**Background**
Technicians who fit out 19-inch racks in Switzerland need a power strip that feeds a rack's equipment from one supply plug and switches it all together. It is a single-phase 1U strip with seven sockets and one lit switch. The building's breaker protects it. The maker is an electrical-accessories firm.

**Goals**
- Seven outlets to SN 441011 Type 23, all usable at once.
- 230 V, 16 A in total, even if one outlet takes it all.
- The switch breaks both poles and lights only when on.
- Earth makes at least 2 mm before line and neutral.
- A plug comes out with 54 N or less.
- 20,000 a year, sold in the middle of the market, so cost counts but does not rule.

**Constraints**
- Rack to IEC 60297: 44.45 mm high, 450 mm between posts.
- Our existing brackets fit a body 434 to 445 mm long. Each seats flat on an end face with four ST 2.9 screws on a 32 mm square, entering 6.5 mm at most.
- Depth 55 mm at most; nothing more than 2 mm proud of the front face.
- Mass 0.65 kg at most, without cord and brackets.
- Any outlet withstands 54 N outward, and 100 N inward or sideways.
- Supply cord H05VV-F 3G1.5, jacket 8.5 mm, with plug. It withstands a 60 N pull. If it slips, the earth core comes taut last (IEC 60884-1).
- At least 3 mm of clearance and creepage between bare line, neutral and earth conductors, with loose parts at their worst.
- Dry indoor use, no forced air, IP20: a 12 mm finger reaches nothing live.
- Our press tools give one piece a stroke, and wiring is done by hand at a bench.

**Design reasoning**

## What the rack and the plugs demand

The rack leaves 44.45 mm of height and the brackets want 434 to 445 mm of length. Seven large plugs must fit in that. The hard cases are 16 A through one contact, 100 N sideways on a plug, and 60 N on the cord.

## Decisions

**1. The wells lie along the strip.** A Type 23 well is a hexagon, here 39 mm long over its rounded tips and 21.5 mm wide. Set across the strip it would give a shorter row, but with 1.6 mm walls it measures 39 + 3.2 = 42.2 mm, and the housing is only 40.8 mm wide inside. Set lengthwise, the same 42.2 mm leads to a pitch of 43 mm. Seven sockets take 301 mm.

**2. Nine equal bays and a connection bay fill the length.** Sockets, a switch and a blank bay share the 43 mm pitch, and a 42 mm bay takes the cord: 9 × 43 + 42 = 429 mm. The end caps add 3.7 and 8.5 mm, which makes 441.2 mm. Without the blank bay the body would be 398 mm, too short for the brackets. The links from the switch run under it.

**3. The housing is an open aluminium channel.** Folded 1 mm steel would weigh about 135 × 429 × 1 mm × 7.85 g/cm³ = 455 g. The extrusion weighs about 250 mm² × 429 mm × 2.7 g/cm³ = 290 g. Steel would lift the strip from 570 to about 735 g, over the limit, and would still need rails and screw seats. The 6063-T6 section carries both in its 1.6 mm walls. It is 44 mm across the rack's height.

**4. The front is made of separate modules, not one long face.** Polycarbonate grows about 47 millionths per kelvin more than aluminium. Over 40 K a 387 mm face would gain 0.7 mm on its housing; one 43 mm module gains 0.08 mm, inside the 0.2 mm left at each seam. Grooved skirts ride on the profile's rails. A lip behind each skirt catches after 0.25 mm, well before the 1.15 mm rail overlap is lost, so a sideways pull loads both walls.

**5. Three stamped bars replace 21 wired contacts.** Single contacts would take 420,000 press strokes a year and a wire joint at each. One bar with seven contacts serves line, neutral and earth: 60,000 strokes from one tool. The brass is 0.8 mm thick. The 9 mm spine carries 16 / 7.2 = 2.2 A/mm², and a 4.2 mm arm 16 / 3.36 = 4.8 A/mm².

**6. The earth bar lies 5.5 mm above the live bars.** Line and neutral spines run on either side of the pin row and reach 14.6 mm from the centreline. A third spine beside them, 3 mm clear, would end at 26.6 mm, outside the housing. Raised, it fits, and the same step makes earth connect 5.5 mm early.

**7. The leaves grip deep below the well's floor.** They stand 2.6 mm apart, so a 4 mm pin spreads each by 0.7 mm. I estimate 10 N a leaf, which gives 10 × 14.4 / (5 × 0.8² / 6) = 270 MPa at the root, under the yield of hard-rolled C260, about 430 MPa. How much grip they keep when warm is to be tested. The live throats lie 13 mm below the floor of a 12.5 mm well. When a pin first touches the live leaves, the plug is already over 4 mm inside the well.

**8. One tray insulates the bars and spaces the sockets.** It is glass-filled PBT, which stays stiff when warm and does not swell. Line and neutral lie in its trough, earth on its shelf. Hooks hold the sockets to it for fitting only. In use, a plug's push goes through the tray into the profile's floor and through the skirts' grooves onto the rails, and its pull through the socket face into the rails.

**9. The switch is bought and sunk.** A two-pole 16 A rocker with a lamp on its switched side fits a 30 × 22 mm cut-out. Mounted flush, its raised end would stand 8.2 mm proud. A seat 7 mm deep brings that to 1.2 mm.

**10. Earth goes to the housing first.** Anodising insulates, so an M4 stud clamps the cord's lug through toothed washers onto a masked spot. The sockets' earth link has its own nut above. The profile's 2.5 mm feet clear the 2.2 mm stud head.

**11. The cord is clamped inside the cord cap.** A bridge squeezes the 8.5 mm jacket by 1.5 mm, or 18 per cent. The cores are cut to 95 mm (neutral), 145 mm (line) and 115 mm (earth), and laid so that earth keeps the most slack.

## How each piece is made

- **Profile:** extruded, sawn, drilled for the stud, and anodised with the earth spot masked. The screw ports are open slots, so the die needs no closed core there.
- **Socket faces:** moulded in PC V0, because they hold live contacts. Slides form the side grooves and hook notches.
- **Blank cover, switch carrier, caps:** moulded in PC-ABS V0. The modules are gated on a tongue hidden under the next module.
- **Contact carrier:** PBT-GF30 V0, gated on an end wall so that the fibres lie along it and it stays straight.
- **Cord clamp:** moulded in PA6 V0.
- **Bars:** progressive die, then tin plating.
- **Bought:** switch, cord with plug, receptacles, lugs, link wire, ST 2.9 × 13 screws, and M4 stud, nuts and washers.

## Assembly

1. Screw the end cap to the profile.
2. Clamp the cord in its cap; crimp its terminals.
3. Weld the links to the bars. Lay line and neutral in the carrier, then earth, and snap on the seven faces.
4. Snap the switch into its carrier and push on its four receptacles.
5. Slide in the socket row, the blank cover and the switch from the cord end. The cord cap waits 50 mm outside.
6. Fit the earth stud from the back, then its washers, lugs and nuts through the open bay. Fitted earlier, it would block the socket row.
7. Fold in the slack, then slide in and screw on the cord cap.
8. Test earth continuity, polarity, insulation, switch and lamp.

## Check against the brief

- **Rack and brackets:** met by the body, 44 mm high and 441.2 mm long; missed by the cord, which is 8.5 mm thick and has (450 − 441.2) / 2 = 4.4 mm between its cap and the post. Before release the cord's entry and clamp must move to the back of the strip, with the core lengths and depth worked out again and the bend tried with the brackets fitted. The model still has the cord's entry and clamp at the end of the strip. Each cap has its four bracket holes on a 32 mm square, 7 mm deep for screws that enter 6.5 mm. Screw heads lie 0.1 mm below the cord cap's face and 3.6 mm below the end cap's.
- **Depth and front:** met; 47.7 mm over the rocker, which stands 1.2 mm proud.
- **Mass:** met, 570 g.
- **Seven Type 23 outlets:** pin layout met; the well, 12.5 mm deep, must be checked against the standard before tooling. At a 43 mm pitch, plugs no longer than the 39 mm well can all be used at once; whether the standard allows longer heads must be checked too.
- **16 A:** conductors sized for it; temperature rise to be tested.
- **Switch:** met by the bought part.
- **Earth first:** met, by 5.5 mm.
- **Plug withdrawal:** six leaves × 10 N × friction of 0.2 to 0.6 gives 12 to 36 N; to be tested.
- **3 mm spacing:** line to neutral met, 3.3 mm with both bars slid together. Between the neutral and earth spines it is 4.7 mm, but the neutral spine can tip; I estimate 3.3 mm at worst, to be tested.
- **54 N outward:** met; the ledge under each rail sees 27 × 1.15 / (42.8 × 1.7² / 6) = 1.5 MPa, and polycarbonate yields at about 60 MPa. A contact's arm, held down by its chamber and pulled with a third of the load, sees 18 × 3.4 / (4.2 × 0.8² / 6) = 137 MPa, against about 430 MPa for the brass.
- **100 N inward:** to be tested.
- **100 N sideways:** to be tested. The decorative grooves thin the walls to 1.0 mm. If both walls share the load over 100 mm, they see 50 × 36 / (100 × 1.0² / 6) = 108 MPa; 6063-T6 yields at about 170 MPa.
- **60 N on the cord, earth taut last:** to be tested. I estimate that neutral comes taut after 65 mm of slip, line after 74 and earth after 99.
- **Finger and IP20:** met; the pin holes are 4.5 × 5.5 mm, and tongues close the seams from the switch on.
- **Volume and tooling:** met, with one bar a stroke.
- **Price:** not costed.

One weak spot remains. Only 1.4 mm of plastic lies beside each cap screw's hole; the heads therefore bear flat and the threads are in aluminium, so nothing wedges it. The caps also carry the strip on its brackets, so this section's strength under the screws' tightening and the outlet loads must be worked out and tested before release.

design.py (build123d, millimetres) builds the pieces and their assembly, and ends with product, the parts list, where each made piece names the folder of its shop programs. Its other words: bodies: what moves as one, the first standing still; joins: how the copies of a body hold; joints: a tree, each at 0 in the pose drawn; holds_by: the pair that keeps a setting, or hand, or load; stops: copies that meet at the end of a range; cables: drawn only; order: each copy with the way it comes from, and how far; show: about six seconds of the product at work; yearly: how many are made in a year; spec: the ratings, loads, sizes and flows of such a product; tools: tool points with their payload.

FILE: design.py
"""19-inch 1U power strip: seven Swiss Type 23 sockets and a lit two-pole switch, 250 V 16 A."""
from math import cos, degrees, radians, sin, tan

from build123d import *


# Body: 441 long, 44 x 44 without the profile's feet, for one unit of a 19-inch rack (IEC 60297, 450 between posts)
SIDE, FEET = 44, 2.5
TOP, AXIS = FEET + SIDE, FEET + SIDE / 2
PITCH, SOCKETS, COVER = 43, 7, 42
LENGTH = COVER + (SOCKETS + 2) * PITCH
DRAFT, FINE_DRAFT = 1, 0.5

# Profile
PROFILE_WALL, PROFILE_R = 1.6, 0.3
GROOVES, GROOVE_W, GROOVE_DEEP, GROOVE_PITCH, GROOVE_DOWN = 3, 2, 0.6, 4, 9
INSIDE = SIDE / 2 - PROFILE_WALL
FLOOR = FEET + PROFILE_WALL
RAIL_DOWN, RAIL_H, RAIL_W = 10.5, 1.5, 1.4  # rails that hold the modules
LIP_T, LIP_H = 1.2, 2  # a lip hooks behind each skirt, so that the modules tie the walls together
PORT_Y, PORT_D, PORT_OPEN = 19, 5.2, 60  # screw ports

# Earth stud: an M4 screw through the back, fitted once the sockets have passed
STUD_X, STUD_Y, STUD_D, STUD_L, STUD_HOLE = 25, -10, 4, 16, 4.3
STUD_HEAD_D, STUD_HEAD_H, STUD_KEY, NUT_AF, NUT_H = 7.6, 2.2, 2.5, 7, 3.2

# Screws ST 2.9 with pan heads; they bear flat, so nothing wedges the caps' edges
SCREW_D, PILOT_D, CLEAR_D, HEAD_D, HEAD_RIM, HEAD_H, SCREW_L = 2.9, 2.3, 3.2, 5.5, 1.4, 2.4, 13

# Modules: a plate between two grooved skirts
PLATE, SEAM, PLAY, END_PLAY = 2, 0.3, 0.25, 0.2
MODULE_L, MODULE_W = PITCH - END_PLAY, 2 * (INSIDE - PLAY)
SKIRT, SKIRT_H, ROOT_R, LIFT = 2.8, 14, 0.5, 0.3
LAP_L, LAP_W, LAP_T, LAP_PLAY = 2.2, 33.4, 1.1, 0.1  # a tongue closes the seam under the next module
VESTIGE = 0.5  # each module is gated on the tip of its tongue; the gate's stub stands so far proud
COVER_PLATE, PAD_W, PAD_SLOPE = 3, 24, 20  # the plain covers are thicker, to bear a hand

# Socket: SN 441011 Type 23, pins 4 x 5 x 19, line and neutral 19 apart, earth 5 off
POLE_X, EARTH_Y, HOLE_L, HOLE_W, HOLE_R = 9.5, -5, 4.5, 5.5, 0.5
# The well's length is over its sharp corners; at the floor it clears the largest Europlug (EN 50075: 41)
WELL_L, WELL_W, WELL_R, WELL_DEEP, WELL_RIM = 41.5, 21.5, 3, 12.5, 0.5
WELL_WALL = 1.6
CHAMBER_L, CHAMBER_W, CHAMBER_WALL = 8, 6.4, 1.7  # one round each contact; its walls stop over-bending
POLES = [(-POLE_X, 0), (POLE_X, 0)]  # neutral, line

# Bus bar: hard-rolled brass, tinned; a spine with a pair of leaves for each socket
STRIP, BEND_R, SPINE_W, SPINE_OFF, TAIL = 0.8, 1, 9, 5, 3
ARM_W, LEAF_W, RELIEF_R = 4.2, 5, 0.4
THROAT, LEAN, FLARE, TIP = 2.6, 8, 38, 1.5  # a 4 mm pin spreads each leaf by 0.7, with about 10 N
MID_R = BEND_R + STRIP / 2
LEAF = (ARM_W / 2 + MID_R * (2 * cos(radians(LEAN)) - 1) - (THROAT + STRIP) / 2) / sin(radians(LEAN))
BAR_L = (SOCKETS - 1) * PITCH + 2 * TAIL
SET_BACK = 0.6  # line and neutral bars stand apart for 3 mm of creepage, also when both have slid in against the keys

# Contact carrier: one tray under all sockets, which stands on the profile's floor
TRAY_L, TRAY, TRAY_DRAFT, RIM_H, RIM_W, BAR_PLAY = SOCKETS * PITCH - 2, 1.5, 3, 2.5, 1, 0.2
RUNNERS, RUNNER_W, RUNNER_H, RUNNER_PITCH = 4, 2, 0.5, 9
LIVE_Z = FLOOR + RUNNER_H + TRAY  # the live throats lie 13 below the well's floor, past a pin's 11 mm sleeve
STEP = 5.5  # the earth bar lies a step higher, so it makes first and stays clear of the loose neutral bar under it
EARTH_Z = LIVE_Z + STEP
HOOK_H, HOOK_W, HOOK_T, HOOK_HEAD, HOOK_BARB, HOOK_PLAY = 12, 4, 1.2, 2.1, 1.2, 0.25  # each barb catches by 0.7
CHAMBER_END, CATCH = POLE_X + CHAMBER_L / 2 + CHAMBER_WALL, 1
HOOK_X, HOOK_HOLE, HOOK_RAMP = CHAMBER_END + CATCH + HOOK_PLAY, 2, 60
SPINE_Y = SPINE_OFF + SET_BACK
TROUGH_R = 0.4  # at the foot of the trough's long walls, outside the spines
TROUGH_W = 2 * (SPINE_Y + SPINE_W + 2 * BAR_PLAY + TROUGH_R)

# Switch: two-pole rocker for a 30 x 22 cut-out, tabs 6.3 x 0.8 (DIN 46244)
# Its poles lie side by side along the pivot (x); each joins its own two tabs, across y
SEAT_X, SEAT_L, SEAT_W, SEAT_DEEP = -3.5, 25.8, 38.2, 7
CUTOUT_L, CUTOUT_W, SEAT_WALL = 22, 30, 1.5
BEZEL_L, BEZEL_W, BEZEL_H, BEZEL_EDGE = 25, 32, 2, 0.4
ROCKER_L, ROCKER_R, ROCKER_TILT, PIVOT_DOWN = 19.2, 12.8, 14, 2.3
DISH_R, DISH_UP = 37, 7.2
GRIPS, CROSS_GRIPS, GRIP_PITCH, GRIP_R, GRIP_DEEP = 15, 15, 1.2, 1, 0.08
CASE_H, CASE_PLAY, PIVOT_D, HEEL, BARB = 17, 0.15, 3, 5, 0.6
TAB_X, TAB_Y, TAB_W, TAB_T, TAB_H = 5.5, 6, 6.3, 0.8, 9

# Caps
CAP_PLATE, CAP_CHAMFER, END_CAP, POCKET_W = 2.5, 1, 8.5, 6
BRACKET_PITCH, BRACKET_D = 32, 2.5
CAP_WALL, BOSS_D, BRACKET_DEEP = 1.8, 5.6, 7  # blind, for ST 2.9 screws that enter 6.5 at most
HEAD_SEAT = 1.2  # the cord cap's thickness between each screw head and its port
HEAD_SUNK = 0.1  # the heads lie below the cord cap's face, so that a flat bracket seats on it
CORD_PLATE = HEAD_SEAT + HEAD_H + HEAD_SUNK
COLLAR_L, COLLAR_PLAY = 3, 0.15  # the end cap's collars sit round the profile's screw ports
ENTRY_DOWN, ENTRY_D, ENTRY_R = 6.5, 12, 2
SLEEVE_L, SLEEVE_WALL = 3, 1.5

# Cord H05VV-F 3G1.5 and its clamp
CORD_D, CORD_IN, CORE_D, SQUEEZE = 8.5, 16, 2.8, 1.5
SADDLE_L, SADDLE_W, SADDLE_T = 12.5, 24, 2
CLAMP_X, CLAMP_PITCH, CLAMP_H, CLAMP_T, CLAMP_BOSS = 8.5, 17, 11.5, 3, 6.4
CLAMP_PILOT, CLAMP_DRAFT, CLAMP_R = 2.4, 0.75, 0.6

# Crimp terminals
RING_D, RING_HOLE, RING_T, BARREL_D, LUG_L = 8, 4.3, 0.8, 4, 15
FLAG_W, FLAG_T, FLAG_H, FLAG_D, FLAG_DOWN, FLAG_L, FLAG_GRIP = 9.5, 4.5, 8, 5, 12, 11, 0.05

UP = (Align.CENTER, Align.CENTER, Align.MIN)
DOWN = (Align.CENTER, Align.CENTER, Align.MAX)


def body_section():
    """The grooved square that the profile and both caps share."""
    with BuildSketch() as section:
        Rectangle(SIDE, SIDE)
        with Locations((0, -GROOVE_DOWN)), GridLocations(SIDE, GROOVE_PITCH, 2, GROOVES):
            Rectangle(2 * GROOVE_DEEP, GROOVE_W, mode=Mode.SUBTRACT)
    return section.sketch


def profile_section():
    with BuildSketch() as section:
        with Locations((0, AXIS)):
            add(body_section())
        Rectangle(SIDE, FEET, align=(Align.CENTER, Align.MIN))
        with Locations((0, FEET - SIDE / 2), (0, FLOOR + SIDE / 2)):
            Rectangle(2 * INSIDE, SIDE, mode=Mode.SUBTRACT)
        with Locations((INSIDE, TOP - RAIL_DOWN)):
            Rectangle(RAIL_W, RAIL_H, align=Align.MAX)
        with Locations((INSIDE - SKIRT - 2 * PLAY - LIP_T, TOP - SKIRT_H - PLAY)):
            Rectangle(SKIRT + 2 * PLAY + LIP_T, LIP_T, align=(Align.MIN, Align.MAX))
            Rectangle(LIP_T, LIP_H, align=Align.MIN)
        with Locations((PORT_Y, AXIS)):
            Circle(PORT_D / 2)
            Rectangle(SIDE / 2 - PORT_Y, PORT_D, align=(Align.MIN, Align.CENTER))
            Circle(PILOT_D / 2, mode=Mode.SUBTRACT)
            mouth = PORT_D * tan(radians(PORT_OPEN / 2))
            Polygon((0, 0), (-PORT_D, mouth), (-PORT_D, -mouth), align=None, mode=Mode.SUBTRACT)
        split(bisect_by=Plane.YZ)
        mirror(about=Plane.YZ)
        tips = [v for v in section.vertices() if v.Y < 0.1 or v.Y > AXIS + PORT_D or abs(v.Y - FLOOR) < 0.1]
        fillet(tips, PROFILE_R)
    return section.sketch


def make_profile():
    with BuildPart() as profile:
        extrude(Plane.YZ * profile_section(), LENGTH, dir=(1, 0, 0))
        with Locations((STUD_X, STUD_Y, FLOOR)):
            Hole(STUD_HOLE / 2, FLOOR)
    return profile.part


def module_blank(length):
    """A module's outside, face at z = 0, with the grooves that ride on the profile's rails."""
    with BuildPart() as blank:
        Box(length, MODULE_W, SKIRT_H, align=DOWN)
        with Locations((0, 0, -RAIL_DOWN)), GridLocations(0, MODULE_W, 1, 2):
            Box(length, 2 * RAIL_W, RAIL_H + LIFT, align=DOWN, mode=Mode.SUBTRACT)
    return blank.part


def well_outline(grow=0):
    with BuildSketch() as well:
        tip, side = WELL_L / 2, WELL_W / 2
        flat = tip - side
        Polygon((tip, 0), (flat, side), (-flat, side), (-tip, 0), (-flat, -side), (flat, -side))
        fillet(well.vertices(), WELL_R)
        if grow:
            offset(amount=grow)
    return well.sketch


def module(plate):
    """The chamfers at its ends are the seams, and lead it onto the rails; its tongue is notched for a well's tip."""
    with BuildPart() as cover:
        add(module_blank(MODULE_L))
        chamfer(cover.faces().filter_by(Axis.X).edges(), SEAM)
        with BuildSketch(Plane.XY.offset(-SKIRT_H)):
            Rectangle(2 * PITCH, MODULE_W - 2 * SKIRT)
        extrude(amount=SKIRT_H - plate, taper=FINE_DRAFT, mode=Mode.SUBTRACT)
        fillet(cover.edges().filter_by(Axis.X).filter_by_position(Axis.Z, -plate - 0.1, -plate + 0.1), ROOT_R)
        with Locations((MODULE_L / 2, 0, -PLATE)):
            Box(LAP_T, LAP_W, LAP_PLAY + LAP_T, align=(Align.MAX, Align.CENTER, Align.MAX))
        with BuildSketch(Plane.XY.offset(-PLATE - LAP_PLAY)):
            with Locations((MODULE_L / 2, 0)):
                Rectangle(LAP_L, LAP_W, align=(Align.MIN, Align.CENTER))
            with Locations((PITCH, 0)):
                add(well_outline(WELL_WALL + PLAY), mode=Mode.SUBTRACT)
        extrude(amount=-LAP_T)
    return cover.part


def make_blank_cover():
    with BuildPart() as cover:
        add(module(COVER_PLATE))
        with Locations((-MODULE_L / 2, 0, -PLATE)):  # rebate for the switch carrier's tongue
            Box(2 * (LAP_L + VESTIGE + PLAY), LAP_W + 2 * PLAY, PLATE, align=DOWN, mode=Mode.SUBTRACT)
    return cover.part


def catch_notches(width):
    """The notches that the carrier's hooks snap into; they run right across, outside the chambers."""
    with BuildPart() as notches:
        with Locations((0, 0, LIVE_Z + HOOK_H - HOOK_PLAY - TOP)), GridLocations(2 * HOOK_X, 0, 2, 1):
            Box(2 * (HOOK_BARB + HOOK_PLAY), width, HOOK_HEAD + 2 * HOOK_PLAY, align=UP)
    return notches.part


def make_socket_face():
    under = -WELL_DEEP - PLATE
    with BuildPart() as socket:
        add(module(PLATE))
        extrude(well_outline(WELL_WALL), under, taper=FINE_DRAFT)
        extrude(well_outline(), -WELL_DEEP, taper=FINE_DRAFT, mode=Mode.SUBTRACT)
        foot = socket.edges(Select.LAST).group_by(Axis.Z)[0]
        rim = socket.faces().sort_by(Axis.Z)[-1].inner_wires()[0].edges()
        fillet(foot + rim, WELL_RIM)
        # Chambers stand on the carrier, not on the bars; a notch straddles each arm and keeps it from lifting
        for places, level in ((POLES, LIVE_Z), ([(0, EARTH_Y)], EARTH_Z)):
            with BuildSketch(Plane.XY.offset(under)), Locations(places):
                Rectangle(CHAMBER_L + 2 * CHAMBER_WALL, CHAMBER_W + 2 * CHAMBER_WALL)
            extrude(amount=level - TOP - under, taper=FINE_DRAFT)
        for (x, y), level, side in ((POLES[0], LIVE_Z, -1), (POLES[1], LIVE_Z, 1), ((0, EARTH_Y), EARTH_Z, -1)):
            with BuildSketch(Plane.XY.offset(under)), Locations((x, y)):
                Rectangle(CHAMBER_L, CHAMBER_W)
            extrude(amount=LIVE_Z - TOP - under, taper=-FINE_DRAFT, mode=Mode.SUBTRACT)
            with Locations((x, y + side * CHAMBER_W / 2, level - TOP)):
                Box(ARM_W + 2 * BAR_PLAY, 2 * CHAMBER_WALL, STRIP + BAR_PLAY / 2, align=UP, mode=Mode.SUBTRACT)
        with BuildSketch(Plane.XY.offset(under)), GridLocations(2 * CHAMBER_END, 0, 2, 1):  # ribs for the hooks
            Rectangle(2 * CATCH, HOOK_W)
        extrude(amount=LIVE_Z - TOP - under, taper=FINE_DRAFT)
        add(catch_notches(MODULE_W), mode=Mode.SUBTRACT)
        with BuildSketch(Plane.XY.offset(under)), Locations(*POLES, (0, EARTH_Y)):
            RectangleRounded(HOLE_L, HOLE_W, HOLE_R)
        extrude(amount=PLATE, mode=Mode.SUBTRACT)
    return socket.part


def make_switch_carrier():
    with BuildPart() as carrier:
        add(module(PLATE))
        with BuildSketch(), Locations((SEAT_X, 0)):
            Rectangle(SEAT_L + 2 * SEAT_WALL, MODULE_W - SEAT_WALL)
        extrude(amount=-SEAT_DEEP - SEAT_WALL, taper=DRAFT)
        with BuildSketch(), Locations((SEAT_X, 0)):
            Rectangle(SEAT_L, SEAT_W)
        extrude(amount=-SEAT_DEEP, taper=DRAFT, mode=Mode.SUBTRACT)
        with Locations((SEAT_X, 0)):
            Box(CUTOUT_L, CUTOUT_W, SKIRT_H, align=DOWN, mode=Mode.SUBTRACT)
    return carrier.part


def hook_reliefs():
    """The room under all barbs, open through the carrier's floor."""
    with BuildPart() as reliefs:
        with BuildSketch(Plane.XY.offset(-STEP - TRAY)):
            with GridLocations(PITCH, 0, SOCKETS, 1), GridLocations(2 * HOOK_X - HOOK_HOLE, 0, 2, 1):
                Rectangle(HOOK_HOLE, HOOK_W + 1)
        extrude(amount=TRAY + HOOK_H, taper=FINE_DRAFT)
    return reliefs.part


def trough():
    return extrude(Rectangle(TRAY_L - 2 * TRAY, TROUGH_W), -STEP, taper=TRAY_DRAFT)


def make_contact_carrier():
    """A trough with closed ends for the line and neutral bars, and a shelf (z = 0) for the earth bar; it holds the sockets at their pitch."""
    hollow = trough()
    with BuildPart() as carrier:
        Box(TRAY_L, MODULE_W, TRAY, align=DOWN)
        with BuildSketch(Plane.XY.offset(-TRAY)):
            Rectangle(TRAY_L, TROUGH_W + 2 * TRAY)
        extrude(amount=-STEP, taper=TRAY_DRAFT)
        fillet(carrier.edges(Select.LAST).filter_by(Axis.X).group_by(Axis.Z)[-1], TRAY / 2)
        add(hollow, mode=Mode.SUBTRACT)
        fillet(carrier.edges(Select.LAST).filter_by(Axis.X).group_by(Axis.Z)[0], TROUGH_R)
        with BuildSketch(), GridLocations(0, MODULE_W - RIM_W, 1, 2):
            Rectangle(TRAY_L, RIM_W)
        extrude(amount=RIM_H, taper=DRAFT)
        # Runners take the push of the plugs to the profile, and lead the melt along the tray
        with BuildSketch(Plane.XY.offset(-STEP - TRAY)), GridLocations(0, RUNNER_PITCH, 1, RUNNERS):
            Rectangle(TRAY_L - 2 * TRAY, RUNNER_W)
        extrude(amount=-RUNNER_H, taper=TRAY_DRAFT)
        # Two snap hooks for each socket, each with a lead-in ramp
        with BuildSketch(Plane.XY.offset(-STEP)):
            with GridLocations(PITCH, 0, SOCKETS, 1), GridLocations(2 * HOOK_X + HOOK_T - HOOK_BARB, 0, 2, 1):
                Rectangle(HOOK_T + HOOK_BARB, HOOK_W)
        extrude(amount=HOOK_H + HOOK_HEAD, taper=FINE_DRAFT)
        with BuildSketch(Plane.XZ), Locations((0, HOOK_H + HOOK_HEAD - STEP)), GridLocations(PITCH, 0, SOCKETS, 1):
            Trapezoid(2 * HOOK_X, HOOK_HEAD, HOOK_RAMP, rotation=180, align=(Align.CENTER, Align.MIN))
        extrude(amount=HOOK_W, both=True, mode=Mode.SUBTRACT)
        add(hook_reliefs(), mode=Mode.SUBTRACT)
        # Two keys stand between each socket's chambers; one carries the earth contact
        with BuildSketch(Plane.XY.offset(-STEP)), GridLocations(PITCH, 2 * (SPINE_Y - BAR_PLAY) - TRAY, SOCKETS, 2):
            Rectangle(CHAMBER_L - 2 * HOOK_PLAY, TRAY)
        extrude(amount=STEP, taper=DRAFT)
    return carrier.part


def make_bus_bar():
    """One stamping for all three poles; the origin is under its middle contact."""
    with BuildSketch(Plane.XZ) as leaves:
        with BuildLine():
            root = JernArc((ARM_W / 2, STRIP / 2), (1, 0), MID_R, 90 + LEAN)
            leaf = PolarLine(root @ 1, LEAF, 90 + LEAN)
            throat = JernArc(leaf @ 1, leaf % 1, MID_R, -FLARE)
            PolarLine(throat @ 1, TIP, 90 + LEAN - FLARE)
        trace(line_width=STRIP)
        mirror(about=Plane.YZ)
    pair = extrude(leaves.sketch, LEAF_W / 2, both=True)
    with BuildPart() as bar:
        with BuildSketch() as plan:
            with Locations((0, -SPINE_OFF)):
                Rectangle(BAR_L, SPINE_W, align=(Align.CENTER, Align.MAX))
            with Locations((0, LEAF_W / 2)), GridLocations(PITCH, 0, SOCKETS, 1):
                Rectangle(ARM_W, SPINE_OFF + LEAF_W / 2, align=(Align.CENTER, Align.MAX))
            fillet([v for v in plan.vertices() if v.Y < 0], RELIEF_R)
        extrude(amount=STRIP)
        with GridLocations(PITCH, 0, SOCKETS, 1):
            add(pair)
    return bar.part


def bracket_circles(d):
    with BuildSketch() as circles, GridLocations(BRACKET_PITCH, BRACKET_PITCH, 2, 2):
        Circle(d / 2)
    return circles.sketch


def make_cord_cap():
    """End plate and connection cover in one; the origin is the middle of the profile's end."""
    outside, reach = Plane.YZ.offset(-CORD_PLATE), COVER - END_PLAY / 2
    with BuildPart() as cap:
        Box(CORD_PLATE, SIDE, SIDE, align=(Align.MAX, Align.CENTER, Align.CENTER))
        chamfer(cap.faces().sort_by(Axis.X)[0].edges(), CAP_CHAMFER)
        extrude(Plane.YZ * body_section(), CORD_PLATE, dir=(-1, 0, 0), mode=Mode.INTERSECT)
        with Locations((reach / 2, 0, SIDE / 2)):
            add(module_blank(reach))
        chamfer(cap.faces().sort_by(Axis.X)[-1].edges(), SEAM)
        with BuildSketch(Plane.YZ.offset(reach)), Locations((0, SIDE / 2 - PLATE)):
            Rectangle(MODULE_W - 2 * (SKIRT - reach * tan(radians(FINE_DRAFT))), SIDE / 2, align=(Align.CENTER, Align.MAX))
            Trapezoid(PAD_W, COVER_PLATE - PLATE, PAD_SLOPE, rotation=180, align=(Align.CENTER, Align.MIN), mode=Mode.SUBTRACT)
        extrude(amount=-reach, taper=FINE_DRAFT, mode=Mode.SUBTRACT)
        extrude(Plane.YZ * bracket_circles(BOSS_D), END_CAP - CORD_PLATE, taper=2 * DRAFT)
        with BuildSketch(Plane.YZ), Locations((0, -ENTRY_DOWN)):
            Circle(ENTRY_D / 2 + SLEEVE_WALL)
        extrude(amount=SLEEVE_L)
        # Saddle that the cord is clamped in
        with BuildSketch(Plane.YZ.offset(CLAMP_X).shift_origin((CLAMP_X, 0, -ENTRY_DOWN))) as saddle:
            Circle(CORD_D / 2 + SLEEVE_WALL)
            Rectangle(SADDLE_W, 2 * SADDLE_T)
            Circle(CORD_D / 2, mode=Mode.SUBTRACT)
            split(bisect_by=Plane.XZ, keep=Keep.TOP)
        extrude(amount=-CLAMP_X, taper=-DRAFT)
        extrude(saddle.sketch, SADDLE_L - CLAMP_X, taper=DRAFT)
        with BuildSketch(outside), Locations((0, -ENTRY_DOWN)):
            Circle(ENTRY_D / 2)
        extrude(amount=CORD_PLATE + SLEEVE_L, taper=DRAFT, mode=Mode.SUBTRACT)
        fillet(cap.faces().sort_by(Axis.X)[0].inner_wires()[0].edges(), ENTRY_R)
        # Slots for the clamp's screws; the cord pulls them toward the closed ends
        with BuildSketch(Plane.XY.offset(-ENTRY_DOWN)), Locations((CLAMP_X, 0)), GridLocations(0, CLAMP_PITCH, 1, 2):
            Circle(CLEAR_D / 2)
            Trapezoid(CLEAR_D + 2 * SADDLE_L * tan(radians(DRAFT)), SADDLE_L, 90 - DRAFT, rotation=90, align=(Align.CENTER, Align.MAX))
        extrude(amount=2 * SADDLE_T, both=True, mode=Mode.SUBTRACT)
        extrude(outside * bracket_circles(BRACKET_D), BRACKET_DEEP, taper=DRAFT, mode=Mode.SUBTRACT)
        # Flat seats for the screw heads, open to the sides
        with BuildSketch(Plane.YZ.offset(-HEAD_SEAT)), GridLocations(SIDE, 0, 2, 1):
            SlotCenterToCenter(SIDE - 2 * PORT_Y, POCKET_W)
        extrude(amount=-CORD_PLATE, taper=-DRAFT, mode=Mode.SUBTRACT)
        with Locations(outside.reverse()), GridLocations(2 * PORT_Y, 0, 2, 1):
            Hole(CLEAR_D / 2, CORD_PLATE)
    return cap.part

def make_end_cap():
    """A hollow cap, open side at z = 0, with a sunken pocket for each screw and a collar under each pocket."""
    with BuildPart() as cap:
        extrude(body_section(), END_CAP, taper=FINE_DRAFT)
        with BuildSketch():
            Rectangle(SIDE - 2 * CAP_WALL, SIDE - 2 * CAP_WALL)
            with GridLocations(SIDE, 0, 2, 1):
                SlotCenterToCenter(SIDE - 2 * PORT_Y, POCKET_W + 2 * CAP_WALL, mode=Mode.SUBTRACT)
        extrude(amount=END_CAP - CAP_PLATE, taper=DRAFT, mode=Mode.SUBTRACT)
        extrude(Pos(Z=END_CAP - CAP_PLATE) * bracket_circles(BOSS_D), CAP_PLATE - END_CAP, taper=2 * DRAFT)
        with BuildSketch(Plane.XY.offset(CAP_PLATE)), GridLocations(SIDE, 0, 2, 1):
            SlotCenterToCenter(SIDE - 2 * PORT_Y, POCKET_W)
        extrude(amount=END_CAP, taper=-DRAFT, mode=Mode.SUBTRACT)
        extrude(Pos(Z=END_CAP) * bracket_circles(BRACKET_D), -BRACKET_DEEP, taper=DRAFT, mode=Mode.SUBTRACT)
        with Locations((0, 0, CAP_PLATE)), GridLocations(2 * PORT_Y, 0, 2, 1):
            Hole(CLEAR_D / 2, CAP_PLATE)
        with BuildSketch():
            with GridLocations(SIDE, 0, 2, 1):
                SlotCenterToCenter(SIDE - 2 * PORT_Y, POCKET_W + 2 * CAP_WALL)
                SlotCenterToCenter(SIDE - 2 * PORT_Y, PORT_D + 2 * COLLAR_PLAY, mode=Mode.SUBTRACT)
            Rectangle(MODULE_W, SIDE, mode=Mode.INTERSECT)
        extrude(amount=-COLLAR_L, taper=2 * DRAFT)
    return cap.part


def make_cord_clamp():
    """A bridge on two screw bosses; drawn down on the saddle, its rounded seat presses into the jacket."""
    with BuildPart() as clamp:
        with BuildSketch():
            Rectangle(CLAMP_T, CLAMP_PITCH)
            with GridLocations(0, CLAMP_PITCH, 1, 2):
                Circle(CLAMP_BOSS / 2)
        extrude(amount=CLAMP_H, taper=DRAFT)
        with Locations((0, 0, -SQUEEZE)):
            Cylinder(CORD_D / 2, CLAMP_BOSS, rotation=(0, 90, 0), mode=Mode.SUBTRACT)
        fillet([edge for edge in clamp.edges(Select.LAST) if edge.center().Z > SQUEEZE], CLAMP_R)
        with BuildSketch(), GridLocations(0, CLAMP_PITCH, 1, 2):
            Circle(CLAMP_PILOT / 2)
        extrude(amount=CLAMP_H, taper=CLAMP_DRAFT, mode=Mode.SUBTRACT)
    return clamp.part


def make_switch_body():
    """Bought. The bezel's underside is z = 0."""
    with BuildPart() as body:
        Box(BEZEL_L, BEZEL_W, BEZEL_H, align=UP)
        chamfer(body.edges().group_by(Axis.Z)[-1], BEZEL_EDGE)
        Box(CUTOUT_L - CASE_PLAY, CUTOUT_W - CASE_PLAY, CASE_H, align=DOWN)
        with BuildSketch(Plane.YZ):  # snaps behind the seat
            with Locations((0, -SEAT_WALL)):
                Trapezoid(CUTOUT_W + 2 * BARB, HEEL, 80, rotation=180, align=(Align.CENTER, Align.MIN))
        extrude(amount=CUTOUT_L / 4, both=True)
        with Locations((0, 0, -CASE_H)), GridLocations(2 * TAB_X, 2 * TAB_Y, 2, 2):
            Box(TAB_W, TAB_T, TAB_H, align=DOWN)
        heel = HEEL * cos(radians(ROCKER_TILT)) + (ROCKER_R**2 - HEEL**2) ** 0.5 * sin(radians(ROCKER_TILT))
        with Locations((0, 0, -PIVOT_DOWN - heel)):
            Box(ROCKER_L + 2 * CASE_PLAY, 2 * (ROCKER_R + CASE_PLAY), CASE_H, align=UP, mode=Mode.SUBTRACT)
        with Locations((0, 0, -PIVOT_DOWN)):
            Cylinder(PIVOT_D / 2, CUTOUT_L - CASE_PLAY, rotation=(0, 90, 0))
    return body.part


def make_rocker():
    """The switch's lit rocker, about its pivot, with a dished and chequered top; its spring holds it past centre either way."""
    dish, turn = (0, DISH_UP + DISH_R), degrees(GRIP_PITCH / DISH_R)
    with BuildPart() as rocker:
        with BuildSketch(Plane.YZ):
            Circle(ROCKER_R)
            with Locations((0, -HEEL)):
                Rectangle(2 * ROCKER_R, ROCKER_R, align=(Align.CENTER, Align.MAX), mode=Mode.SUBTRACT)
            with Locations(dish):
                Circle(DISH_R, mode=Mode.SUBTRACT)
                with PolarLocations(DISH_R + GRIP_DEEP / 2 - GRIP_R, CROSS_GRIPS, -90 - turn * (CROSS_GRIPS - 1) / 2, turn * CROSS_GRIPS):
                    Circle(GRIP_R, mode=Mode.SUBTRACT)
            Circle(PIVOT_D / 2 + 0.03, mode=Mode.SUBTRACT)
        extrude(amount=ROCKER_L / 2, both=True)
        with Locations((0, *dish)), GridLocations(GRIP_PITCH, 0, GRIPS, 1):
            Torus(DISH_R + GRIP_DEEP - GRIP_R, GRIP_R, rotation=(0, 90, 90), mode=Mode.SUBTRACT)
    return rocker.part


def make_receptacle():
    """Bought: insulated flag receptacle. Its mouth is z = 0 and its wire leaves toward +x."""
    with BuildPart() as flag:
        Box(FLAG_W, FLAG_T, FLAG_DOWN, align=DOWN)
        with BuildSketch(Plane.YZ.offset(-FLAG_W / 2)), Locations((0, -FLAG_DOWN)):
            Circle(FLAG_D / 2)
        extrude(amount=FLAG_L + FLAG_W / 2)
        Box(TAB_W, TAB_T - FLAG_GRIP, FLAG_H, align=DOWN, mode=Mode.SUBTRACT)
    return flag.part


def make_ring_lug():
    """Bought: crimp ring terminal M4; its wire leaves toward +x."""
    with BuildPart() as lug:
        with BuildSketch():
            Circle(RING_D / 2)
            Rectangle(LUG_L, BARREL_D / 2, align=(Align.MIN, Align.CENTER))
            Circle(RING_HOLE / 2, mode=Mode.SUBTRACT)
        extrude(amount=RING_T)
        with BuildSketch(Plane.YZ.offset(LUG_L)), Locations((0, BARREL_D / 2 + 0.1)):
            Circle(BARREL_D / 2)
        extrude(amount=-LUG_L / 2)
    return lug.part


def make_toothed_washer():
    with BuildPart() as washer:
        with BuildSketch():
            Circle(RING_D / 2)
            Circle(RING_HOLE / 2, mode=Mode.SUBTRACT)
            with PolarLocations(RING_D / 2, 8):
                Rectangle(2, 1, mode=Mode.SUBTRACT)
        extrude(amount=RING_T)
    return washer.part


def make_cord():
    # Bought: a 3 m cord with its plug
    with BuildPart() as cord:
        Cylinder(CORD_D / 2, CORD_IN - SLEEVE_L, align=UP)
    return cord.part


def make_stud():
    """Bought: button head screw M4."""
    with BuildPart() as stud:
        with BuildSketch(Plane.XZ):
            with BuildLine():
                rim = Polyline((0, STUD_HEAD_H), (0, 0), (STUD_HEAD_D / 2, 0), (STUD_HEAD_D / 2, 0.4))
                TangentArc(rim @ 0, rim @ 1, tangent=(1, 0))
            make_face()
        revolve(axis=Axis.Z)
        Cylinder(STUD_D / 2, STUD_L, align=DOWN)
        with BuildSketch(Plane.XY.offset(STUD_HEAD_H)):
            RegularPolygon(STUD_KEY / 2, 6, major_radius=False)
        extrude(amount=-STUD_KEY / 2, mode=Mode.SUBTRACT)
    return stud.part


def make_nut():
    with BuildPart() as nut:
        with BuildSketch():
            RegularPolygon(NUT_AF / 2, 6, major_radius=False)
            Circle(STUD_D / 2, mode=Mode.SUBTRACT)
        extrude(amount=NUT_H)
    return nut.part


def make_screw():
    """ST 2.9 pan head with a cross recess; the head's underside is at z = 0."""
    r, head = SCREW_D / 2, HEAD_D / 2
    with BuildPart() as screw:
        with BuildSketch(Plane.XZ):
            with BuildLine():
                Polyline((0, HEAD_H), (0, -SCREW_L), (0.3, -SCREW_L), (r, 2.3 - SCREW_L), (r, 0), (head, 0), (head, HEAD_RIM))
                TangentArc((0, HEAD_H), (head, HEAD_RIM), tangent=(1, 0))
            make_face()
        revolve(axis=Axis.Z)
        with BuildSketch(Plane.XY.offset(HEAD_H)):
            Rectangle(3, 0.7)
            Rectangle(0.7, 3)
        extrude(amount=-1.2, mode=Mode.SUBTRACT)
    return screw.part


SOCKET_XS = [COVER + (i + 2.5) * PITCH for i in range(SOCKETS)]
ROW_X = SOCKET_XS[SOCKETS // 2]
SWITCH_X, SEAT_Z = COVER + PITCH / 2 + SEAT_X, TOP - SEAT_DEEP
PIVOT = (SWITCH_X, 0, SEAT_Z - PIVOT_DOWN)
CORD_Z, FLAG_Z = AXIS - ENTRY_DOWN, SEAT_Z - CASE_H - TAB_H + FLAG_H
# On the stud: washer, the cord's lug, washer and its own nut; then the sockets' lug, washer and a second nut
CORD_LUG_Z, LINK_LUG_Z = FLOOR + RING_T, FLOOR + 3 * RING_T + NUT_H

if __name__ == "__main__":
    socket, bar, flag, lug, nut = make_socket_face(), make_bus_bar(), make_receptacle(), make_ring_lug(), make_nut()
    screw, washer = make_screw(), make_toothed_washer()
    assembly = Compound(children=[
        Location() * make_profile(),  # Profile-1
        *[Pos(x, 0, TOP) * socket for x in SOCKET_XS],  # Socket face
        Pos(ROW_X, 0, EARTH_Z) * make_contact_carrier(),  # Contact carrier-1
        Pos(ROW_X + POLE_X, SET_BACK, LIVE_Z) * Rot(Z=180) * bar,  # Line bar-1
        Pos(ROW_X - POLE_X, -SET_BACK, LIVE_Z) * bar,  # Neutral bar-1
        Pos(ROW_X, EARTH_Y, EARTH_Z) * bar,  # Earth bar-1
        Pos(COVER + 1.5 * PITCH, 0, TOP) * make_blank_cover(),  # Blank cover-1
        Pos(COVER + PITCH / 2, 0, TOP) * make_switch_carrier(),  # Switch carrier-1
        Pos(SWITCH_X, 0, SEAT_Z) * make_switch_body(),  # Switch body-1
        Pos(PIVOT) * Rot(X=-ROCKER_TILT) * make_rocker(),  # Rocker-1
        *[Pos(SWITCH_X + s * TAB_X, y, FLAG_Z) * Rot(Z=90 - 90 * s) * flag for s in (-1, 1) for y in (TAB_Y, -TAB_Y)],  # Receptacle
        Pos(0, 0, AXIS) * make_cord_cap(),  # Cord cap-1
        Pos(LENGTH, 0, AXIS) * Plane.YZ.location * make_end_cap(),  # End cap-1
        *[Pos(-HEAD_SEAT, y, AXIS) * Rot(Y=-90) * screw for y in (-PORT_Y, PORT_Y)],  # Cap screw
        *[Pos(LENGTH + CAP_PLATE, y, AXIS) * Rot(Y=90) * screw for y in (-PORT_Y, PORT_Y)],  # Cap screw
        Pos(SLEEVE_L, 0, CORD_Z) * Rot(Y=90) * make_cord(),  # Cord-1
        Pos(CLAMP_X, 0, CORD_Z) * make_cord_clamp(),  # Cord clamp-1
        *[Pos(CLAMP_X, s * CLAMP_PITCH / 2, CORD_Z - SADDLE_T) * Rot(X=180) * screw for s in (-1, 1)],  # Clamp screw
        Pos(STUD_X, STUD_Y, FEET) * Rot(X=180) * make_stud(),  # Earth stud-1
        *[Pos(STUD_X, STUD_Y, z) * washer for z in (FLOOR, CORD_LUG_Z + RING_T, LINK_LUG_Z + RING_T)],  # Toothed washer
        *[Pos(STUD_X, STUD_Y, z) * Rot(Z=turn) * lug for z, turn in ((CORD_LUG_Z, 180), (LINK_LUG_Z, 0))],  # Earth lug
        *[Pos(STUD_X, STUD_Y, z + 2 * RING_T) * nut for z in (CORD_LUG_Z, LINK_LUG_Z)],  # Earth nut
    ])


def copies(name, count):
    return [f"{name}-{i + 1}" for i in range(count)]


def wire(colour, *points):
    """A 1.5 mm2 core; each point is (x, y, z, heading)."""
    return {"d": CORE_D, "finish": f"{colour} plastic", "through": [["strip", list(p[:3]), list(p[3])] for p in points]}


def loop(y, drift):
    """A turn of slack under the cord cap's cover; it begins at y and drifts sideways."""
    return [(LOOP_X + LOOP_R, y, LOOP_Z, RISING), (LOOP_X, y + drift, LOOP_Z + LOOP_R, BACK), (LOOP_X - LOOP_R, y + 2 * drift, LOOP_Z, FALLING)]


AHEAD, BACK, RISING, FALLING, ONTO = (1, 0, 0), (-1, 0, 0), (0, 0, 1), (0, 0, -1), (1, 0, -0.4)
# The switch's neutral pole is the nearer to the cord, its line pole the further; both inputs lie at +y, both outputs at -y
NEUTRAL_X, LINE_X = SWITCH_X - TAB_X - FLAG_L, SWITCH_X + TAB_X + FLAG_L
IN_Y, OUT_Y, WIRE_Z = TAB_Y, -TAB_Y, FLAG_Z - FLAG_DOWN
LOOP_X, LOOP_Z, LOOP_R, LANE_Y, LANE_Z, TURN_R = 28, 29, 10.5, 13.5, 18, 6
BIGHT_X = 43  # the earth core's slack lies along the side wall and turns back here
LOW_Z, BARREL_Z = CORD_LUG_Z + BARREL_D / 2, LINK_LUG_Z + BARREL_D / 2
WELD_X, WELD_Y, ROW_START = SOCKET_XS[0], SPINE_Y + SPINE_W / 2, SOCKET_XS[0] - PITCH / 2
HOUSING = {"material": "PC-ABS V0", "finish": "#333335 plastic"}
BAR = {"folder": "bus_bar", "material": "brass C260", "finish": "tin"}
SWITCH = "rocker switch, two-pole, 250 V 16 A, snap-in, with green neon indicator lamp 0.2 W"

product = {
    "name": "19-inch 1U power strip, 7 x Type 23, with switch",
    "yearly": 20000,
    "pieces": {
        "Profile": {"folder": "profile", "material": "aluminium 6063-T6", "finish": "silver anodised aluminium"},
        "Socket face": {"folder": "socket_face", **HOUSING, "material": "PC V0"},  # it holds live contacts
        "Blank cover": {"folder": "blank_cover", **HOUSING},
        "Switch carrier": {"folder": "switch_carrier", **HOUSING},
        "Cord cap": {"folder": "cord_cap", **HOUSING},
        "End cap": {"folder": "end_cap", **HOUSING},
        "Contact carrier": {"folder": "contact_carrier", "material": "PBT-GF30 V0", "finish": "black plastic"},
        "Cord clamp": {"folder": "cord_clamp", "material": "PA6 V0", "finish": "black plastic"},
        "Line bar": BAR, "Neutral bar": BAR, "Earth bar": BAR,
        "Switch body": {"bought": SWITCH, "material": "PA6", "finish": "#333335 plastic", "grams": 11},
        "Rocker": {"bought": SWITCH, "material": "PC", "finish": "#4fb878 plastic", "grams": 3},
        "Receptacle": {"bought": "insulated flag receptacle 6.3, crimp terminal for 1.5 mm2", "material": "brass", "finish": "blue plastic", "grams": 1},
        "Cord": {"bought": "mains cord H05VV-F 3G1.5 with moulded Type 23 plug, 250 V 16 A", "material": "PVC-sheathed cord", "finish": "black plastic"},
        "Cap screw": {"bought": "pan head tapping screw ISO 7049 ST2.9x13", "material": "steel", "finish": "zinc steel",
                      "threads": [{"male": True, "d": SCREW_D, "pitch": -1.1, "from": [0, 0, 0], "to": [0, 0, -SCREW_L]}]},
        "Clamp screw": {"bought": "TAPPING 2.9x13"},
        "Earth stud": {"bought": "ISO7380 M4x16", "finish": "zinc steel"},
        "Toothed washer": {"bought": "toothed lock washer DIN 6797 A4.3", "material": "spring steel", "finish": "zinc steel"},
        "Earth lug": {"bought": "crimp ring terminal M4 for 1.5 mm2", "material": "copper", "finish": "tin"},
        "Earth nut": {"bought": "ISO4032 M4"},
    },
    "bodies": {"strip": ["Profile-1"], "rocker": ["Rocker-1"]},
    "joins": [
        ["Switch body-1", "Switch carrier-1", "snap"],
        *[["Contact carrier-1", part, "snap"] for part in copies("Socket face", SOCKETS)],
        ["Cord cap-1", "Cord-1", "clamp"],  # the cap is one jaw and Cord clamp-1 the other
        *[[part, "Switch body-1", "press"] for part in copies("Receptacle", 4)],  # a sprung push-on grip
    ],
    "joints": [{"name": "switch", "type": "hinge", "on": "strip", "moves": "rocker", "at": PIVOT, "axis": [1, 0, 0],
                "range": [0, 2 * ROCKER_TILT], "holds_by": ["Rocker-1", "Switch body-1"]}],  # 0 is off; the switch's own spring holds either end
    "stops": [{"joint": "switch", "at": at, "between": ["Rocker-1", "Switch body-1"]} for at in (0, 2 * ROCKER_TILT)],
    "cables": [
        # The cord's neutral and line go to the inputs of their own poles, with slack for the cap to hang 50 clear of its place
        wire("blue", (CORD_IN, -1.6, CORD_Z + 1, AHEAD), *loop(-3, 3.5), (LOOP_X, IN_Y, CORD_Z - 3, ONTO), (NEUTRAL_X, IN_Y, WIRE_Z, AHEAD)),
        wire("brown", (CORD_IN, 1.6, CORD_Z + 1, AHEAD), *loop(3, 4.5), (LOOP_X + 3, LANE_Y, LANE_Z, AHEAD), (LINE_X, LANE_Y, LANE_Z, AHEAD),
             (LINE_X + TURN_R, (LANE_Y + IN_Y) / 2, (LANE_Z + WIRE_Z) / 2, (0, -1, -1)), (LINE_X, IN_Y, WIRE_Z, BACK)),
        # Its earth core goes to the stud; it has the most slack, and is the last to come taut if the cord slips
        wire("green-yellow", (CORD_IN, 0, CORD_Z - 1.8, AHEAD), (STUD_X + 6, 1, LOW_Z + 3, (1, 0.3, -0.6)),
             (BIGHT_X, 11, LOW_Z - 1, (1, 0.3, 0)), (BIGHT_X + TURN_R, 14.5, LOW_Z + 3, (0, 1, 1.3)), (BIGHT_X, 18, LOW_Z + 8, BACK),
             (STUD_X - 3, 17, LOW_Z, BACK), (SLEEVE_L, 0, LOW_Z, (0, -1, 0)), (STUD_X - LUG_L, STUD_Y, LOW_Z, AHEAD)),
        # Links from the switch's outputs and from the stud, resistance-welded to the spines before the bars are laid in
        wire("blue", (NEUTRAL_X, OUT_Y, WIRE_Z, BACK), (NEUTRAL_X - TURN_R, OUT_Y / 2, (LANE_Z + WIRE_Z) / 2, (0, 1, 1)), (NEUTRAL_X, 0, LANE_Z, AHEAD),
             (LINE_X, 0, LANE_Z, AHEAD), (ROW_START, -WELD_Y, EARTH_Z + CORE_D, AHEAD), (WELD_X - POLE_X, -WELD_Y, LIVE_Z + STRIP, ONTO)),
        wire("brown", (LINE_X, OUT_Y, WIRE_Z, AHEAD), (ROW_START, WELD_Y, EARTH_Z + CORE_D, AHEAD), (WELD_X + POLE_X, WELD_Y, LIVE_Z + STRIP, ONTO)),
        wire("green-yellow", (STUD_X + LUG_L, STUD_Y, BARREL_Z, AHEAD), (SWITCH_X, -LANE_Y, BARREL_Z, AHEAD),
             (ROW_START, EARTH_Y - WELD_Y, LANE_Z - 2, AHEAD), (WELD_X, EARTH_Y - WELD_Y, EARTH_Z + STRIP, ONTO)),
    ],
    "order": [
        {"put": ["Profile-1"]},
        {"put": ["End cap-1"], "from": [1, 0, 0], "travel": 15},
        {"put": ["Cap screw-3", "Cap screw-4"], "from": [1, 0, 0], "travel": 25},
        # All wiring is done on the bench. The cord is clamped first; then Receptacle-1, Receptacle-3 and Earth lug-1 are crimped on its cores
        {"group": "entry", "steps": [
            {"put": ["Cord cap-1"]},
            {"put": ["Cord-1"], "from": [-1, 0, 0], "travel": 25},
            {"put": ["Cord clamp-1"], "path": [[0, 0, 6], [50, 0, 0]]},
            {"put": copies("Clamp screw", 2), "from": [0, 0, -1], "travel": 25}]},
        {"group": "sockets", "steps": [  # the bars come with their links, which end in Receptacle-2, Receptacle-4 and Earth lug-2
            {"put": ["Contact carrier-1"]},
            {"put": ["Line bar-1", "Neutral bar-1"], "from": [0, 0, 1], "travel": 20},
            {"put": ["Earth bar-1"], "from": [0, 0, 1], "travel": 25},
            *[{"put": [part], "from": [0, 0, 1], "travel": 45} for part in copies("Socket face", SOCKETS)]]},
        {"group": "switch", "steps": [
            {"put": ["Switch carrier-1"]},
            {"put": ["Switch body-1", "Rocker-1"], "from": [0, 0, 1], "travel": 40},
            {"put": copies("Receptacle", 4), "from": [0, 0, -1], "travel": 15}]},
        # The wired pieces go in one behind the other at the cord end; the cord cap follows on its cores and waits outside
        {"put": ["@sockets"], "from": [-1, 0, 0], "travel": LENGTH + 5},
        {"put": ["Blank cover-1"], "from": [-1, 0, 0], "travel": COVER + 2 * PITCH + 5},
        {"put": ["@switch"], "from": [-1, 0, 0], "travel": COVER + PITCH + 5},
        {"put": ["Earth stud-1"], "from": [0, 0, -1], "travel": 20},
        *[{"put": [part], "from": [0, 0, 1], "travel": SIDE} for part in (
            "Toothed washer-1", "Earth lug-1", "Toothed washer-2", "Earth nut-1", "Earth lug-2", "Toothed washer-3", "Earth nut-2")],
        {"put": ["@entry"], "from": [-1, 0, 0], "travel": 50},
        {"put": ["Cap screw-1", "Cap screw-2"], "from": [-1, 0, 0], "travel": 20},
    ],
    "show": [{"move": {"switch": 2 * ROCKER_TILT}, "seconds": 1}, {"light": True, "seconds": 3},
             {"move": {"switch": 0}, "seconds": 1}, {"light": False, "seconds": 1}],
    "spec": {
        "volts": 230, "watts": 3680, "ip": 20,  # watts passed on to the sockets; no fuse of its own, the building's breaker protects it
        "grams": 570, "size": [CORD_PLATE + LENGTH + END_CAP, SIDE, TOP + 1.2],  # over the rocker, without brackets and outside cord
        # The rack is met by two brackets (IEC 60297: 482.6 wide, holes 465.1 apart) on the caps' holes
        "mates": [["Socket face-1", "SN 441011 Type 23"], ["Cord cap-1", "holes 32"], ["End cap-1", "holes 32"]],
        "loads": [{"on": "Socket face-4", "newtons": 54, "way": [0, 0, 1]}, {"on": "Socket face-4", "newtons": 100, "way": [0, 0, -1]},
                  {"on": "Socket face-4", "newtons": 100, "way": [0, 1, 0]}, {"on": "Cord-1", "newtons": 60, "way": [-1, 0, 0]}],
        "amps": {"Line bar-1": 16, "Neutral bar-1": 16},  # through 7.2 mm2 in a spine, and 3.4 mm2 in a contact's short arm
        "live": {"Line bar-1": 230, "Neutral bar-1": 230},
        "swap": {"pull": [0, 0, 1], "grip": "End cap-1", "tools": True},  # in a rack it is held by the brackets on both caps
    },
}
